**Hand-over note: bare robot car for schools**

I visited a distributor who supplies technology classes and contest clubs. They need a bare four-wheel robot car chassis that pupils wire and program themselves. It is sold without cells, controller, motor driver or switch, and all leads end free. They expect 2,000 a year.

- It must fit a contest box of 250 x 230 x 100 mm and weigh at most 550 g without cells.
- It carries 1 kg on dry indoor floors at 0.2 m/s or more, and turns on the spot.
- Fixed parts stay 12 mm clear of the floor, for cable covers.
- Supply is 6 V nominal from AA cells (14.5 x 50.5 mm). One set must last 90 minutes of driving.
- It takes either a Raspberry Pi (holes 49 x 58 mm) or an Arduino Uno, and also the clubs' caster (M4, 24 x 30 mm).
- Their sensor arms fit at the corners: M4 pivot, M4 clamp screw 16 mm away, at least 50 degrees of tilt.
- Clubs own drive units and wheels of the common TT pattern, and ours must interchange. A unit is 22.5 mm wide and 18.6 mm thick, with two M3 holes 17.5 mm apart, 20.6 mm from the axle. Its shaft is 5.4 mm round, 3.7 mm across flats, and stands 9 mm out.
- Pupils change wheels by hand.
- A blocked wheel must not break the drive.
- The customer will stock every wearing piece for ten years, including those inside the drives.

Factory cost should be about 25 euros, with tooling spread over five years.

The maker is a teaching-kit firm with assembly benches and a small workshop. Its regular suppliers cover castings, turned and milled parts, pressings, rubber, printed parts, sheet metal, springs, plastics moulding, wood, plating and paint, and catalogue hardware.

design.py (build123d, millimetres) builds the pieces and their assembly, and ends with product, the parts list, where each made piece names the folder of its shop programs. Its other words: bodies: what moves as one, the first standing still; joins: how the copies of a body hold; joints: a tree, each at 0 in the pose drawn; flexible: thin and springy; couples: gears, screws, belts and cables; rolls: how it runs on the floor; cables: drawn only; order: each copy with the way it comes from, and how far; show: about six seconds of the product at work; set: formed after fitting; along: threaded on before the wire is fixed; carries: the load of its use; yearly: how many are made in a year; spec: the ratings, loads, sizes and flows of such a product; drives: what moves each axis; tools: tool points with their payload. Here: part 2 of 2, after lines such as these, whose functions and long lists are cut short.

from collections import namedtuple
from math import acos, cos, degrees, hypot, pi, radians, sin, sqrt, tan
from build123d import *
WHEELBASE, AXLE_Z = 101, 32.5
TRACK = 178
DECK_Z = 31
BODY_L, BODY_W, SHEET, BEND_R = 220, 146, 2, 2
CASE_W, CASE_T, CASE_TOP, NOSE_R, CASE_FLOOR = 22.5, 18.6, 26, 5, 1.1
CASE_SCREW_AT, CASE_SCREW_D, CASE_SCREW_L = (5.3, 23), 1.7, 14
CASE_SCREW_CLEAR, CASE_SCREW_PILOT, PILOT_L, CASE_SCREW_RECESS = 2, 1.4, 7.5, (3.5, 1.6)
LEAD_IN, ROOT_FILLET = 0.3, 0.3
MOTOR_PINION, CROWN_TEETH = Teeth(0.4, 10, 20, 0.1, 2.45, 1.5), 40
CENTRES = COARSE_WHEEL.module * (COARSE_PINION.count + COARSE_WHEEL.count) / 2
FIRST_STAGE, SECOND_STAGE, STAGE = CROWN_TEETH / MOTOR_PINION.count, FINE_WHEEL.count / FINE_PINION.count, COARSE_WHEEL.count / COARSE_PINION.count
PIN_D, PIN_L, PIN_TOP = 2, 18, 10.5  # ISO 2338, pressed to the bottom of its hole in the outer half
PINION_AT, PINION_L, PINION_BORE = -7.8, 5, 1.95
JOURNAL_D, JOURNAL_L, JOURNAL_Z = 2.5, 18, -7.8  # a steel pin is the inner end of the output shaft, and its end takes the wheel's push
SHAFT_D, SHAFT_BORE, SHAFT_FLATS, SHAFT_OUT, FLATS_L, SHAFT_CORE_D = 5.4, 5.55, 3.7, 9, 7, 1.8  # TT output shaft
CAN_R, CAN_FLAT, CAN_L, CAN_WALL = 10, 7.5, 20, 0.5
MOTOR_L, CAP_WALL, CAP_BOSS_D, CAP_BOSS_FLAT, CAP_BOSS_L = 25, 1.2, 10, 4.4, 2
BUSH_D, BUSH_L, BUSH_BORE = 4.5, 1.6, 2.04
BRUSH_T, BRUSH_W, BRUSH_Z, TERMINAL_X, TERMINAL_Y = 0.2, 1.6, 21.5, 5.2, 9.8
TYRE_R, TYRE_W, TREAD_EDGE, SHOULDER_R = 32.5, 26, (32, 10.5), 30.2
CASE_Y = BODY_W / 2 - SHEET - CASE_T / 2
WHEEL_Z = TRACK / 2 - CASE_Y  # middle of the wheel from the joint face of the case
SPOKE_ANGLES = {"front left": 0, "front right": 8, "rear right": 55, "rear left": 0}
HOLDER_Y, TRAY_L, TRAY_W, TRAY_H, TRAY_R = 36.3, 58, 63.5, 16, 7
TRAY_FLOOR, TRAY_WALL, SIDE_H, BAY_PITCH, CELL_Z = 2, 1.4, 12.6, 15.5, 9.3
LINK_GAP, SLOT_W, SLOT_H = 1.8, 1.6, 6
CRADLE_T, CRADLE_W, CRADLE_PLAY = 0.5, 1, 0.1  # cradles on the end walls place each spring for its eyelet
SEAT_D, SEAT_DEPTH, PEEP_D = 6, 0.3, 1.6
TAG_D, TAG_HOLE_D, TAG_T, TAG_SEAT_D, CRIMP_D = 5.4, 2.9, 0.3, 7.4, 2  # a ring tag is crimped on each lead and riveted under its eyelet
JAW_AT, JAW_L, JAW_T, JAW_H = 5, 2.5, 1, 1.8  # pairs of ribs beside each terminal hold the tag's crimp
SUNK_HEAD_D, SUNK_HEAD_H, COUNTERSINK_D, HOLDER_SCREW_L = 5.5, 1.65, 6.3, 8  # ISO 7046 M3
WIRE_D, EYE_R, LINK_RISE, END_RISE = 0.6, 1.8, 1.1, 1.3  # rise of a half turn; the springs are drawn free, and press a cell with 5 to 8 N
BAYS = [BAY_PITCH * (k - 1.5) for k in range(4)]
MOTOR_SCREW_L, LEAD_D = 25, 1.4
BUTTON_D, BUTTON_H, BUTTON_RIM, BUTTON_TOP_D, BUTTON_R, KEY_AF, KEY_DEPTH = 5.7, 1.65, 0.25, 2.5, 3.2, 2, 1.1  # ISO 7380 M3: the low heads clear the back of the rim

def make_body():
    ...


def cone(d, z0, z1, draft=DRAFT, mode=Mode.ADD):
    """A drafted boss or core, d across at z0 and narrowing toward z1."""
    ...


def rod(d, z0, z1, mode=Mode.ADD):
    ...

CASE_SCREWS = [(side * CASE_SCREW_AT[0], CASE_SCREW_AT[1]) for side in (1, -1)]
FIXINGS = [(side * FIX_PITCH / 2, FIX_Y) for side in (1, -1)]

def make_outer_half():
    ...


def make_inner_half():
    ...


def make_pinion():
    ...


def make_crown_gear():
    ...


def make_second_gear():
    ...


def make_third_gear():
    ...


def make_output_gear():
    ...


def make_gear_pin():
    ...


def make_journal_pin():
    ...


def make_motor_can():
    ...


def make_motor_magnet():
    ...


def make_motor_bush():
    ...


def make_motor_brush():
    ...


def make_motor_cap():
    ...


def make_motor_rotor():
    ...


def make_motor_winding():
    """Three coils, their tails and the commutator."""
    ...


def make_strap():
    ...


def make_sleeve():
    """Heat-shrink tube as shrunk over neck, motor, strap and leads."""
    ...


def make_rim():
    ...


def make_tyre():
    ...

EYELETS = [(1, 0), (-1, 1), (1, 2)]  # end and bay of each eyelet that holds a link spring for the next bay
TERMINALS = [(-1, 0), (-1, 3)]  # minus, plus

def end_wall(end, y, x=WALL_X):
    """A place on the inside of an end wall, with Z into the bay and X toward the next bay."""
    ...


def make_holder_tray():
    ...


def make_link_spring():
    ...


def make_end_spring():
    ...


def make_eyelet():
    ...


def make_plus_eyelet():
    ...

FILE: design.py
def make_lead_tag():
    """A ring tag: the ring lies in the terminal's seat, the tail steps out onto the wall and ends in the crimp."""
    seat = SEAT_DEPTH + TAG_T - TRAY_WALL
    tail = [(TAG_HOLE_D / 2, seat), (TAG_D / 2, seat), (TAG_SEAT_D / 2 - LEAD_IN, -TRAY_WALL), (JAW_AT, -TRAY_WALL)]
    with BuildPart() as tag:
        rod(TAG_D, seat - TAG_T, seat)
        with BuildSketch(Plane.XZ):
            Polygon(*[(x, z - TAG_T) for x, z in tail], *tail[::-1], align=None)
        extrude(amount=LEAD_D / 2, both=True)
        with Locations((JAW_AT, 0, -TRAY_WALL - CRIMP_D / 2)):
            Cylinder(CRIMP_D / 2, JAW_L, rotation=(0, 90, 0))
            Cylinder(LEAD_D / 2, JAW_L, rotation=(0, 90, 0), mode=Mode.SUBTRACT)
        rod(TAG_HOLE_D, seat - TAG_T, seat, Mode.SUBTRACT)
    return tag.part


# ---------------------------------------------------------------- fasteners (bought)

def cross_recess(top, width):
    with BuildPart(mode=Mode.PRIVATE) as cross:
        with BuildSketch(Plane.XZ):
            Polygon((-width / 2, top), (0, top - width / 2), (width / 2, top), align=None)
        extrude(amount=width / 9, both=True)
    with PolarLocations(0, 2, 0, 180):
        add(cross.part, mode=Mode.SUBTRACT)


def pan_screw(d, length, head_d, head_h, point):
    with BuildPart() as screw:
        rod(head_d, 0, head_h)
        fillet(screw.edges().group_by(Axis.Z)[-1], head_h / 2)
        rod(d, point[0] - length, 0)
        cone(d, point[0] - length, -length, point[1])
        cross_recess(head_h, d)
    return screw.part


def make_motor_screw():
    with BuildPart() as screw:
        rod(3, -MOTOR_SCREW_L, 0)
        chamfer(screw.edges().group_by(Axis.Z)[0], LEAD_IN)
        with BuildSketch(Plane.XZ):
            with BuildLine():
                dome = RadiusArc((BUTTON_TOP_D / 2, BUTTON_H), (BUTTON_D / 2, BUTTON_RIM), BUTTON_R)
                Polyline(dome @ 1, (BUTTON_D / 2, 0), (0, 0), (0, BUTTON_H), dome @ 0)
            make_face()
        revolve(axis=Axis.Z)
        with BuildSketch(Plane.XY.offset(BUTTON_H)):
            RegularPolygon(KEY_AF / 2, 6, major_radius=False)
        extrude(amount=-KEY_DEPTH, mode=Mode.SUBTRACT)
    return screw.part


def make_case_screw():
    return pan_screw(CASE_SCREW_D, CASE_SCREW_L, 3.2, 1.4, (1.36, 27))


def make_holder_screw():
    with BuildPart() as screw:
        rim = (SUNK_HEAD_D - COUNTERSINK_D) / 2
        rod(SUNK_HEAD_D, rim, 0)
        cone(SUNK_HEAD_D, rim, -SUNK_HEAD_H, 45)
        rod(3, -HOLDER_SCREW_L, 0)
        chamfer(screw.edges().group_by(Axis.Z)[0], LEAD_IN)
        cross_recess(0, 3)
    return screw.part


def make_nut():
    with BuildPart() as nut:
        rod(6.4, 0, 2.4)
        chamfer(nut.edges().filter_by(GeomType.CIRCLE), 0.4)
        with BuildSketch():
            RegularPolygon(5.5 / 2, 6, major_radius=False)
            Circle(3 / 2, mode=Mode.SUBTRACT)
        extrude(amount=2.4, mode=Mode.INTERSECT)
    return nut.part


# ---------------------------------------------------------------- places

STATIONS = {"front left": (1, 1), "front right": (1, -1), "rear right": (-1, -1), "rear left": (-1, 1)}
CASES = [Plane((end * WHEELBASE / 2, side * CASE_Y, AXLE_Z), x_dir=(-side, 0, 0), z_dir=(0, side, 0)).location for end, side in STATIONS.values()]
MOTORS = [case * Pos(0, CASE_TOP, 0) * Rot(-90, 0, 0) for case in CASES]
HOLDERS = [Pos(0, side * HOLDER_Y, DECK_Z + SHEET) for side in (1, -1)]
SIDES = [side for _, side in STATIONS.values()]
TAG_WAYS = (-1, 1)  # along Y: the tags of each holder point to the middle of the deck


def turned(frames, at, ratio):
    """Each station's place for a gear that turns ratio times as far as its wheel."""
    return [frame * Pos(at) * Rot(0, 0, angle * ratio) for frame, angle in zip(frames, SPOKE_ANGLES.values())]


WHEELS = turned(CASES, (0, 0, WHEEL_Z), 1)
ROTORS = turned(MOTORS, (0, 0, 0), -FIRST_STAGE * SECOND_STAGE * STAGE ** 2)

if __name__ == "__main__":
    body, outer_half, inner_half, gear_pin, journal_pin = make_body(), make_outer_half(), make_inner_half(), make_gear_pin(), make_journal_pin()
    pinion, crown_gear, second_gear, third_gear, output_gear = make_pinion(), make_crown_gear(), make_second_gear(), make_third_gear(), make_output_gear()
    can, magnet, bush, cap, leaf = make_motor_can(), make_motor_magnet(), make_motor_bush(), make_motor_cap(), make_motor_brush()
    rotor, winding, strap, sleeve = make_motor_rotor(), make_motor_winding(), make_strap(), make_sleeve()
    rim, tyre, lead_tag = make_rim(), make_tyre(), make_lead_tag()
    tray, link_spring, end_spring, link_eyelet, plus_eyelet = make_holder_tray(), make_link_spring(), make_end_spring(), make_eyelet(), make_plus_eyelet()
    motor_screw, case_screw, holder_screw, nut = make_motor_screw(), make_case_screw(), make_holder_screw(), make_nut()
    assembly = Compound(children=[
        Location((0, 0, DECK_Z)) * body,  # Body-1
        *[case * outer_half for case in CASES],  # Outer case half
        *[case * Rot(0, 180, 0) * inner_half for case in CASES],  # Inner case half
        *[case * Pos(x, y, CASE_T / 2 - CASE_SCREW_RECESS[1]) * case_screw for case in CASES for x, y in CASE_SCREWS],  # Case screw
        *[case * Pos(0, CENTRES, PIN_TOP - PIN_L) * gear_pin for case in CASES],  # Gear pin
        *[place * output_gear for place in turned(CASES, (0, 0, 0), 1)],  # Output gear
        *[case * Pos(0, 0, JOURNAL_Z) * journal_pin for case in CASES],  # Journal pin
        *[place * third_gear for place in turned(CASES, (0, CENTRES, 0), -STAGE)],  # Third gear
        *[place * second_gear for place in turned(CASES, (0, 0, 0), STAGE ** 2)],  # Second gear
        *[place * crown_gear for place in turned(CASES, (0, CENTRES, 0), -SECOND_STAGE * STAGE ** 2)],  # Crown gear
        *[place * Pos(0, 0, PINION_AT) * Rot(0, 0, 180 / MOTOR_PINION.count) * pinion for place in ROTORS],  # Pinion
        *[motor * can for motor in MOTORS],  # Motor can
        *[motor * Rot(0, 0, a) * magnet for motor in MOTORS for a in (0, 180)],  # Motor magnet
        *[motor * Pos(0, 0, z) * bush for motor in MOTORS for z in (CAN_WALL - BUSH_L, MOTOR_L - CAP_WALL)],  # Motor bush
        *[motor * cap for motor in MOTORS],  # Motor end cap
        *[motor * flip * leaf for motor in MOTORS for flip in (Pos(0, 0, 0), Pos(0, 0, 2 * BRUSH_Z + BRUSH_W) * Rot(0, 180, 0))],  # Motor brush
        *[place * rotor for place in ROTORS],  # Motor rotor
        *[place * winding for place in ROTORS],  # Motor winding
        *[motor * strap for motor in MOTORS],  # Motor strap
        *[motor * sleeve for motor in MOTORS],  # Heat-shrink sleeve
        *[case * Pos(x, y, CASE_T / 2 + SHEET) * motor_screw for case in CASES for x, y in FIXINGS],  # Motor screw
        *[case * Pos(x, y, -CASE_T / 2) * Rot(180, 0, 30) * nut for case in CASES for x, y in FIXINGS],  # Motor nut
        *[wheel * rim for wheel in WHEELS],  # Rim
        *[wheel * Rot(90 + 90 * side, 0, 0) * tyre for wheel, side in zip(WHEELS, SIDES)],  # Tyre
        *[holder * tray for holder in HOLDERS],  # Holder tray
        *[holder * end_wall(end, BAYS[bay]) * link_spring for holder in HOLDERS for end, bay in EYELETS],  # Link spring
        *[holder * end_wall(-1, BAYS[0]) * end_spring for holder in HOLDERS],  # End spring
        *[holder * end_wall(end, BAYS[bay]) * link_eyelet for holder in HOLDERS for end, bay in EYELETS + TERMINALS[:1]],  # Eyelet
        *[holder * end_wall(-1, BAYS[3]) * plus_eyelet for holder in HOLDERS],  # Plus eyelet
        *[holder * end_wall(end, BAYS[bay]) * Rot(0, 0, 90 - 90 * way) * lead_tag for holder, way in zip(HOLDERS, TAG_WAYS) for end, bay in TERMINALS],  # Lead tag
        *[holder * Pos(0, y, TRAY_FLOOR) * holder_screw for holder in HOLDERS for y in (BAYS[0], BAYS[3])],  # Holder screw
        *[holder * Pos(0, y, -SHEET) * Rot(180, 0, 0) * nut for holder in HOLDERS for y in (BAYS[0], BAYS[3])],  # Holder nut
    ])


# ---------------------------------------------------------------- leads

def lead(points, colour, d=LEAD_D):
    """A lead through points, heading at each from the point before to the point after."""
    points = [Vector(p) for p in points]
    ways = [(points[min(k + 1, len(points) - 1)] - points[max(k - 1, 0)]).normalized() for k in range(len(points))]
    return {"d": d, "finish": f"{colour} plastic", "through": [["frame", list(p), list(w)] for p, w in zip(points, ways)]}


def coil(centre, across, up, radius, start, stop, advance):
    """Points of a hank: from angle start to stop, moving by advance each turn."""
    across, up = Vector(across).normalized(), Vector(up).normalized()
    return [Vector(centre) + (across * cos(radians(a)) + up * sin(radians(a))) * radius + Vector(advance) * (a - start) / 360 for a in range(start, stop + 1, 45)]


def under_sleeve(motor, side):
    """From a solder tag down the inner face of the motor, to the sleeve's lower edge."""
    way = [(TERMINAL_X, 9.4, BRUSH_Z), (TERMINAL_X, 9.5, 19), (4.6, 10.2, 15), (3, 10.6, 10), (1.2, 10.7, 4), (0.8, 10.6, 0), (0.8, 10.6, -3)]
    return [(motor * Pos(side * x, y, z)).position for x, y, z in way]


def from_terminal(holder, bay, way):
    """Through the crimp of a terminal's tag, along the outside of the rear wall."""
    return [(holder * Pos(-TRAY_L / 2 - CRIMP_D / 2, BAYS[bay] + way * y, CELL_Z)).position for y in (JAW_AT - JAW_L / 2, JAW_AT, JAW_AT + JAW_L / 2)]


MOTOR_LEADS = [  # station, solder tag, colour, way after the sleeve
    (0, -1, "black", [(52.5, 50, 50), (56, 47, 44.5), (66, 42.5, 37), *coil((75, 55, 43), (1, 1, 0), (-1, 1, 2), 10.5, -90, 405, (-1, 1, 0.5))]),
    (0, 1, "red", [(51, 50.5, 50), (55, 48, 44), (65, 44, 36.5), *coil((74, 56.5, 42.5), (1, 1, 0), (-1, 1, 2), 10, -90, 405, (-0.5, 1, 0.5))]),
    (1, 1, "red", [(52.5, -49.5, 50), (56, -47, 45), (62, -46.5, 42.5), (67, -50, 42), *coil((68, -56, 51.5), (-1, -3, 0), (0, 0, 1), 9.5, -90, 450, (2, 0, 0)), (73, -49, 62)]),
    (1, -1, "black", [(51, -49, 49), (54, -46, 44), (60, -45, 41.5), (65, -49, 41), *coil((66, -55.5, 51), (-1, -3, 0), (0, 0, 1), 9.5, -90, 450, (2, 0, 0))]),
    (2, 1, "red", coil((-41, -48.5, 46), (1, 0, 0), (0, 0, 1), 10, 180, 810, (0, 3, 0))),
    (2, -1, "black", coil((-42, -47.5, 46), (1, 0, 0), (0, 0, 1), 10, 180, 810, (0, 3, 0))),
    (3, -1, "black", [*coil((-59, 50, 48), (-1, 0, 0), (0, 0, 1), 9.5, 180, 540, (1, -3, 1)), (-51, 43, 42), (-54, 38, 41), (-55, 34, 42)]),
    (3, 1, "red", [*coil((-60, 49, 48), (-1, 0, 0), (0, 0, 1), 9.5, 180, 900, (1.5, -2.5, 1)), (-49, 38, 42), (-52, 28, 38)]),
]
HOLDER_LEADS = [  # holder, bay, colour, way after the tag
    (0, 3, "red", [(-31, 40, 44.5), (-31.5, 14, 46), (-30, 5, 47.5), (-15, -9, 51), (12, -40, 54), (29, -42, 53), (42, -37, 47), (58, -27, 42),
                       (67, 5, 40), (76, 14, 42), (79, 20, 42), (76, 25, 40), (69, 26, 37), (60, 26, 34)]),
    (0, 0, "black", [(-29.5, 4, 42.5), (-27, 0.5, 43.5), (-21, -2, 46.5), (3, -10, 49.5), (30, -19, 52), (70, -26, 44), (82, -14, 38), (89, -1, 37), (100, 25, 38), (121, 40, 38)]),
    (1, 3, "red", [(-30, -3, 43), (-30.5, 0.5, 46), (-31, 1, 52), (-27, -3, 58), (-16, -11, 58), (4, -31, 56), (26, -44, 55), (48, -41, 48), (74, -26, 46),
                      (98, -19, 44), (123, -23, 37), (141, -28, 24), (149, -33, 12)]),
    (1, 0, "black", [(-31, -40, 43), (-32, -12, 44), (-33, -3, 48), (-33, -1, 54), (-31.5, -4, 59), (-27, -10, 60), (-14, -24, 58), (3, -44, 55), (17, -48, 52), (33, -43, 49),
                        (52, -34, 44), (70, -23, 42), (80, -12, 43), (94, -7, 43), (116, -5, 39), (135, -17, 28), (141, -26, 21), (147, -43, 8), (149, -47, 1)]),
]

# ---------------------------------------------------------------- product

RATED_NM, PEAK_NM, WHEEL_RPM = 0.15, 0.39, 80  # peak is stall at 6 V: 5 N mm x 118 x 0.66; the speed is with no load
MOTOR = "brushed motor 130, 6 V, 9600 rpm, 1.2 A stalled, knurled shaft"
YELLOW, WHITE = "#ffd91a plastic", "#f2efe6 plastic"


def pair(name, n):
    return [f"{name}-{2 * n - 1}", f"{name}-{2 * n}"]


bodies, joins, joints, couples, drives, order = {"frame": ["Body-1"]}, [], [], [], [], [{"put": ["Body-1"]}]
UP, DOWN = [0, 0, 1], [0, 0, -1]

for n, holder in enumerate(HOLDERS, 1):
    steps = [{"put": [f"Holder tray-{n}"]}]
    springs = [f"Link spring-{3 * n - 2 + k}" for k in range(3)] + [f"End spring-{n}", None]
    eyelets = [f"Eyelet-{4 * n - 3 + k}" for k in range(4)] + [f"Plus eyelet-{n}"]
    tags = [None] * len(EYELETS) + pair("Lead tag", n)
    for spring, rivet, tag, (end, _) in zip(springs, eyelets, tags, EYELETS + TERMINALS):  # the tray stands on the end wall that is being riveted
        if spring:
            steps.append({"put": [spring], "path": [[-end * (LINK_GAP - WIRE_D - CRADLE_PLAY), 0, 0], [0, 0, 20]]})
        if tag:
            steps.append({"put": [tag], "from": [end, 0, 0], "travel": 10})
        steps.append({"put": [rivet], "from": [-end, 0, 0], "travel": 15})
        joins += [[rivet, held, "stake"] for held in (spring, tag, f"Holder tray-{n}") if held]
    order += [{"group": f"holder {n}", "steps": steps}, {"put": [f"@holder {n}"], "from": UP, "travel": 40},
              {"put": pair("Holder screw", n), "from": UP, "travel": 30}, {"put": pair("Holder nut", n), "from": DOWN, "travel": 10}]

for n, (name, (end, side)) in enumerate(STATIONS.items(), 1):
    out, inward = [0, side, 0], [0, -side, 0]
    axle, pin = ([end * WHEELBASE / 2, side * CASE_Y, AXLE_Z + z] for z in (0, CENTRES))
    wheel, third, second, crown, armature = (f"{name} {what}" for what in ("wheel", "third gear", "second gear", "crown gear", "rotor"))
    bodies |= {wheel: [f"Output gear-{n}", f"Journal pin-{n}", f"Rim-{n}", f"Tyre-{n}"], third: [f"Third gear-{n}"], second: [f"Second gear-{n}"],
               crown: [f"Crown gear-{n}"], armature: [f"Motor rotor-{n}", f"Motor winding-{n}", f"Pinion-{n}"]}
    joints += [{"name": moving, "type": "hinge", "on": "frame", "moves": moving, "at": at, "axis": axis}
               for moving, at, axis in ((wheel, axle, [0, 1, 0]), (third, pin, [0, 1, 0]), (second, axle, [0, 1, 0]), (crown, pin, [0, 1, 0]), (armature, pin, UP))]
    couples += [{"follows": third, "drive": wheel, "ratio": -STAGE, "between": [f"Third gear-{n}", f"Output gear-{n}"]},
                {"follows": second, "drive": third, "ratio": -STAGE, "between": [f"Second gear-{n}", f"Third gear-{n}"]},
                {"follows": crown, "drive": second, "ratio": -SECOND_STAGE, "between": [f"Crown gear-{n}", f"Second gear-{n}"]},
                {"follows": armature, "drive": crown, "ratio": side * FIRST_STAGE, "between": [f"Pinion-{n}", f"Crown gear-{n}"]}]
    drives.append({"joint": wheel, "by": [f"Motor can-{n}", f"Motor rotor-{n}"], "rated": RATED_NM, "peak": PEAK_NM, "speed": 6 * WHEEL_RPM, "brake": False})
    joins += [[f"Pinion-{n}", f"Motor rotor-{n}", "press"],  # the shaft's knurl is drawn plain
              [f"Gear pin-{n}", f"Outer case half-{n}", "press"],
              [f"Rim-{n}", f"Output gear-{n}", "press"],
              [f"Tyre-{n}", f"Rim-{n}", "press"],  # the beads are pushed over the lip on a cone, any way round, and are drawn as moulded
              [f"Output gear-{n}", f"Journal pin-{n}", "overmould"],
              [f"Outer case half-{n}", f"Motor strap-{n}", "snap"], [f"Inner case half-{n}", f"Motor strap-{n}", "snap"],
              [f"Heat-shrink sleeve-{n}", f"Motor can-{n}", "clamp"]]  # shrunk on with hot air
    unit = [f"Motor can-{n}", f"Motor end cap-{n}", f"Motor rotor-{n}", f"Motor winding-{n}", *pair("Motor magnet", n), *pair("Motor bush", n), *pair("Motor brush", n)]
    order += [
        {"group": f"{name} motor", "steps": [{"put": unit}, {"put": [f"Pinion-{n}"], "from": DOWN, "travel": 10}]},
        {"group": f"{name} shaft", "steps": [{"put": [f"Journal pin-{n}"]}, {"put": [f"Output gear-{n}"], "from": out, "travel": 10}]},  # moulded on
        {"group": f"{name} gearbox", "steps": [
            {"put": [f"Outer case half-{n}"]},
            *[{"put": [piece], "from": inward, "travel": 30} for piece in (f"Gear pin-{n}", f"@{name} shaft")],
            # Teeth, pins and both bearings of the output shaft get 0.3 g of silicone grease before the case is closed; it is not drawn
            *[{"put": [f"{piece}-{n}"], "from": inward, "travel": 30} for piece in ("Third gear", "Second gear", "Crown gear", "Inner case half")],
            {"put": pair("Case screw", n), "from": out, "travel": 15}]},
        {"group": f"{name} gearmotor", "steps": [
            {"put": [f"@{name} gearbox"]},
            *[{"put": [piece], "from": UP, "travel": 35} for piece in (f"@{name} motor", f"Motor strap-{n}", f"Heat-shrink sleeve-{n}")]]},
        {"put": [f"@{name} gearmotor"], "path": [[0, -side * (SHAFT_OUT + 1), 0], [0, 0, 50]]},
        {"put": pair("Motor screw", n), "from": out, "travel": 30},
        {"put": pair("Motor nut", n), "from": inward, "travel": 8},
        {"group": wheel, "steps": [{"put": [f"Rim-{n}"]}, {"put": [f"Tyre-{n}"], "from": out, "travel": 30}]},
        {"put": [f"@{wheel}"], "from": out, "travel": 20},
    ]

product = {
    "name": "Four-wheel school robot chassis",
    "yearly": 2000,
    "pieces": {
        "Body": {"folder": "body", "material": "aluminium 5052-H32", "finish": "#f8500e paint"},
        "Outer case half": {"folder": "outer_half", "material": "ABS", "finish": YELLOW},
        "Inner case half": {"folder": "inner_half", "material": "ABS", "finish": YELLOW},
        "Pinion": {"folder": "pinion", "material": "PA6", "finish": WHITE},
        "Crown gear": {"folder": "crown_gear", "material": "acetal (POM)", "finish": WHITE},
        "Second gear": {"folder": "second_gear", "material": "acetal (POM)", "finish": WHITE},
        "Third gear": {"folder": "third_gear", "material": "PA6-GF30", "finish": WHITE},
        "Output gear": {"folder": "output_gear", "material": "acetal (POM)", "finish": WHITE},
        "Motor strap": {"folder": "strap", "material": "TPU", "finish": "#d9ccb8 plastic", "flexible": True},
        "Rim": {"folder": "rim", "material": "ABS", "finish": "#ffd000 plastic"},
        "Tyre": {"folder": "tyre", "material": "rubber NR", "finish": "black rubber"},
        "Holder tray": {"folder": "holder_tray", "material": "PP", "finish": "black plastic"},
        "Link spring": {"folder": "link_spring", "material": "spring steel", "finish": "nickel", "flexible": True},
        "End spring": {"folder": "end_spring", "material": "spring steel", "finish": "nickel", "flexible": True},
        "Motor can": {"bought": MOTOR, "material": "steel", "finish": "zinc steel", "grams": 5.5},
        "Motor magnet": {"bought": MOTOR, "material": "ferrite", "finish": "blackened steel", "grams": 2.1},
        "Motor bush": {"bought": MOTOR, "material": "sintered bronze", "finish": "bronze", "grams": 0.15},
        "Motor end cap": {"bought": MOTOR, "material": "PA6", "finish": WHITE, "grams": 0.8},
        "Motor brush": {"bought": MOTOR, "material": "phosphor bronze", "finish": "copper", "grams": 0.03},
        "Motor rotor": {"bought": MOTOR, "material": "steel", "finish": "steel", "grams": 5},
        "Motor winding": {"bought": MOTOR, "material": "copper", "finish": "copper", "grams": 1.8},
        "Heat-shrink sleeve": {"bought": "heat-shrink tube 25 mm, yellow, 30 long", "material": "polyolefin", "finish": "#ffe62e plastic", "grams": 0.9, "flexible": True},
        "Gear pin": {"bought": "ISO2338 2x18"},
        "Journal pin": {"bought": "ISO2338 2.5x18"},
        "Case screw": {"bought": "TAPPING 1.7x14"},
        "Motor screw": {"bought": "ISO7380 M3x25"},  # bought with a polyamide locking patch, tightened to 0.15 N m
        "Motor nut": {"bought": "ISO4032 M3"},
        "Holder nut": {"bought": "ISO4032 M3"},
        "Holder screw": {"bought": "countersunk cross-head screw ISO 7046 M3x8 with polyamide locking patch", "material": "steel", "finish": "zinc steel", "grams": 0.5,
                         "threads": [{"male": True, "d": 3, "pitch": 0.5, "from": [0, 0, -SUNK_HEAD_H], "to": [0, 0, -HOLDER_SCREW_L]}]},
        "Eyelet": {"bought": "brass eyelet 2.8 x 3", "material": "brass C260", "finish": "brass", "grams": 0.15, "set": True},
        "Plus eyelet": {"bought": "brass eyelet 2.8 x 2.5", "material": "brass C260", "finish": "brass", "grams": 0.15, "set": True},
        "Lead tag": {"bought": "ring crimp terminal, 2.9 hole, for 26 AWG", "material": "brass C260", "finish": "tin", "grams": 0.1},
    },
    "bodies": bodies,
    "joins": joins,
    "joints": joints,
    "couples": couples,
    "drives": drives,
    "rolls": {"along": [1, 0, 0], "wheels": [[f"{name} wheel", f"Tyre-{n}"] for n, name in enumerate(STATIONS, 1)]},
    "tools": [{"on": "Body-1", "at": [0, 0, DECK_Z + SHEET], "payload_kg": 1}],
    "carries": [{"on": ["Body-1"], "newtons": 10}],
    # The chassis is sold bare: cells, fuses, switch, motor driver and controller are the user's, so all twelve leads end free.
    # Left rail: left holder, 4 x AA in series, 6 V behind 1 ohm, for the two left motors. Right rail: the right holder, likewise, for the two right motors.
    # Each rail gives 0.5 A on a level floor (72 rpm), 1.2 A at rated torque (4.8 V, 29 rpm) and 1.7 A with both of its wheels blocked.
    # The drives' peak and speed are the gearmotor's at a full 6 V; on its cells a blocked wheel gets 0.26 to 0.30 N m, twice what the laden tyre grips with.
    # Each holder's red and black 26 AWG lead go to the user's 2 A fuse, which is for shorts, and through one pole of the switch to the driver; the black leads are joined.
    # Motors: 6 V, 0.2 A free, 0.6 A at rated torque and 1.2 A stalled, each with a red and a black 26 AWG lead to its own 1.2 A H-bridge.
    # The driver must shut off a motor that takes over 0.75 A for 2 s. The controller takes 0.1 A from either rail, through its own regulator.
    # There is no brake, encoder, sensor or fan; the user's two-pole switch cuts both rails and is the stop.
    # The holders' leads are crimped in their tags. The motors' are soldered before the sleeve goes on; the solder is not drawn
    "cables": [*[lead(under_sleeve(MOTORS[k], tag) + way, colour) for k, tag, colour, way in MOTOR_LEADS],
               *[lead(from_terminal(HOLDERS[k], bay, TAG_WAYS[k]) + way, colour) for k, bay, colour, way in HOLDER_LEADS]],
    "order": order,
    "show": [{"move": {"roll": 300}, "seconds": 2}, {"move": {"roll": -150}, "seconds": 2.5}, {"move": {"roll": 0}, "seconds": 1.5}],
    "spec": {"size": [BODY_L, TRACK + TYRE_W, 87], "grams": 480, "volts": 6,
             "loads": [{"joint": f"{name} wheel", "newton_metres": PEAK_NM} for name in STATIONS]},
}
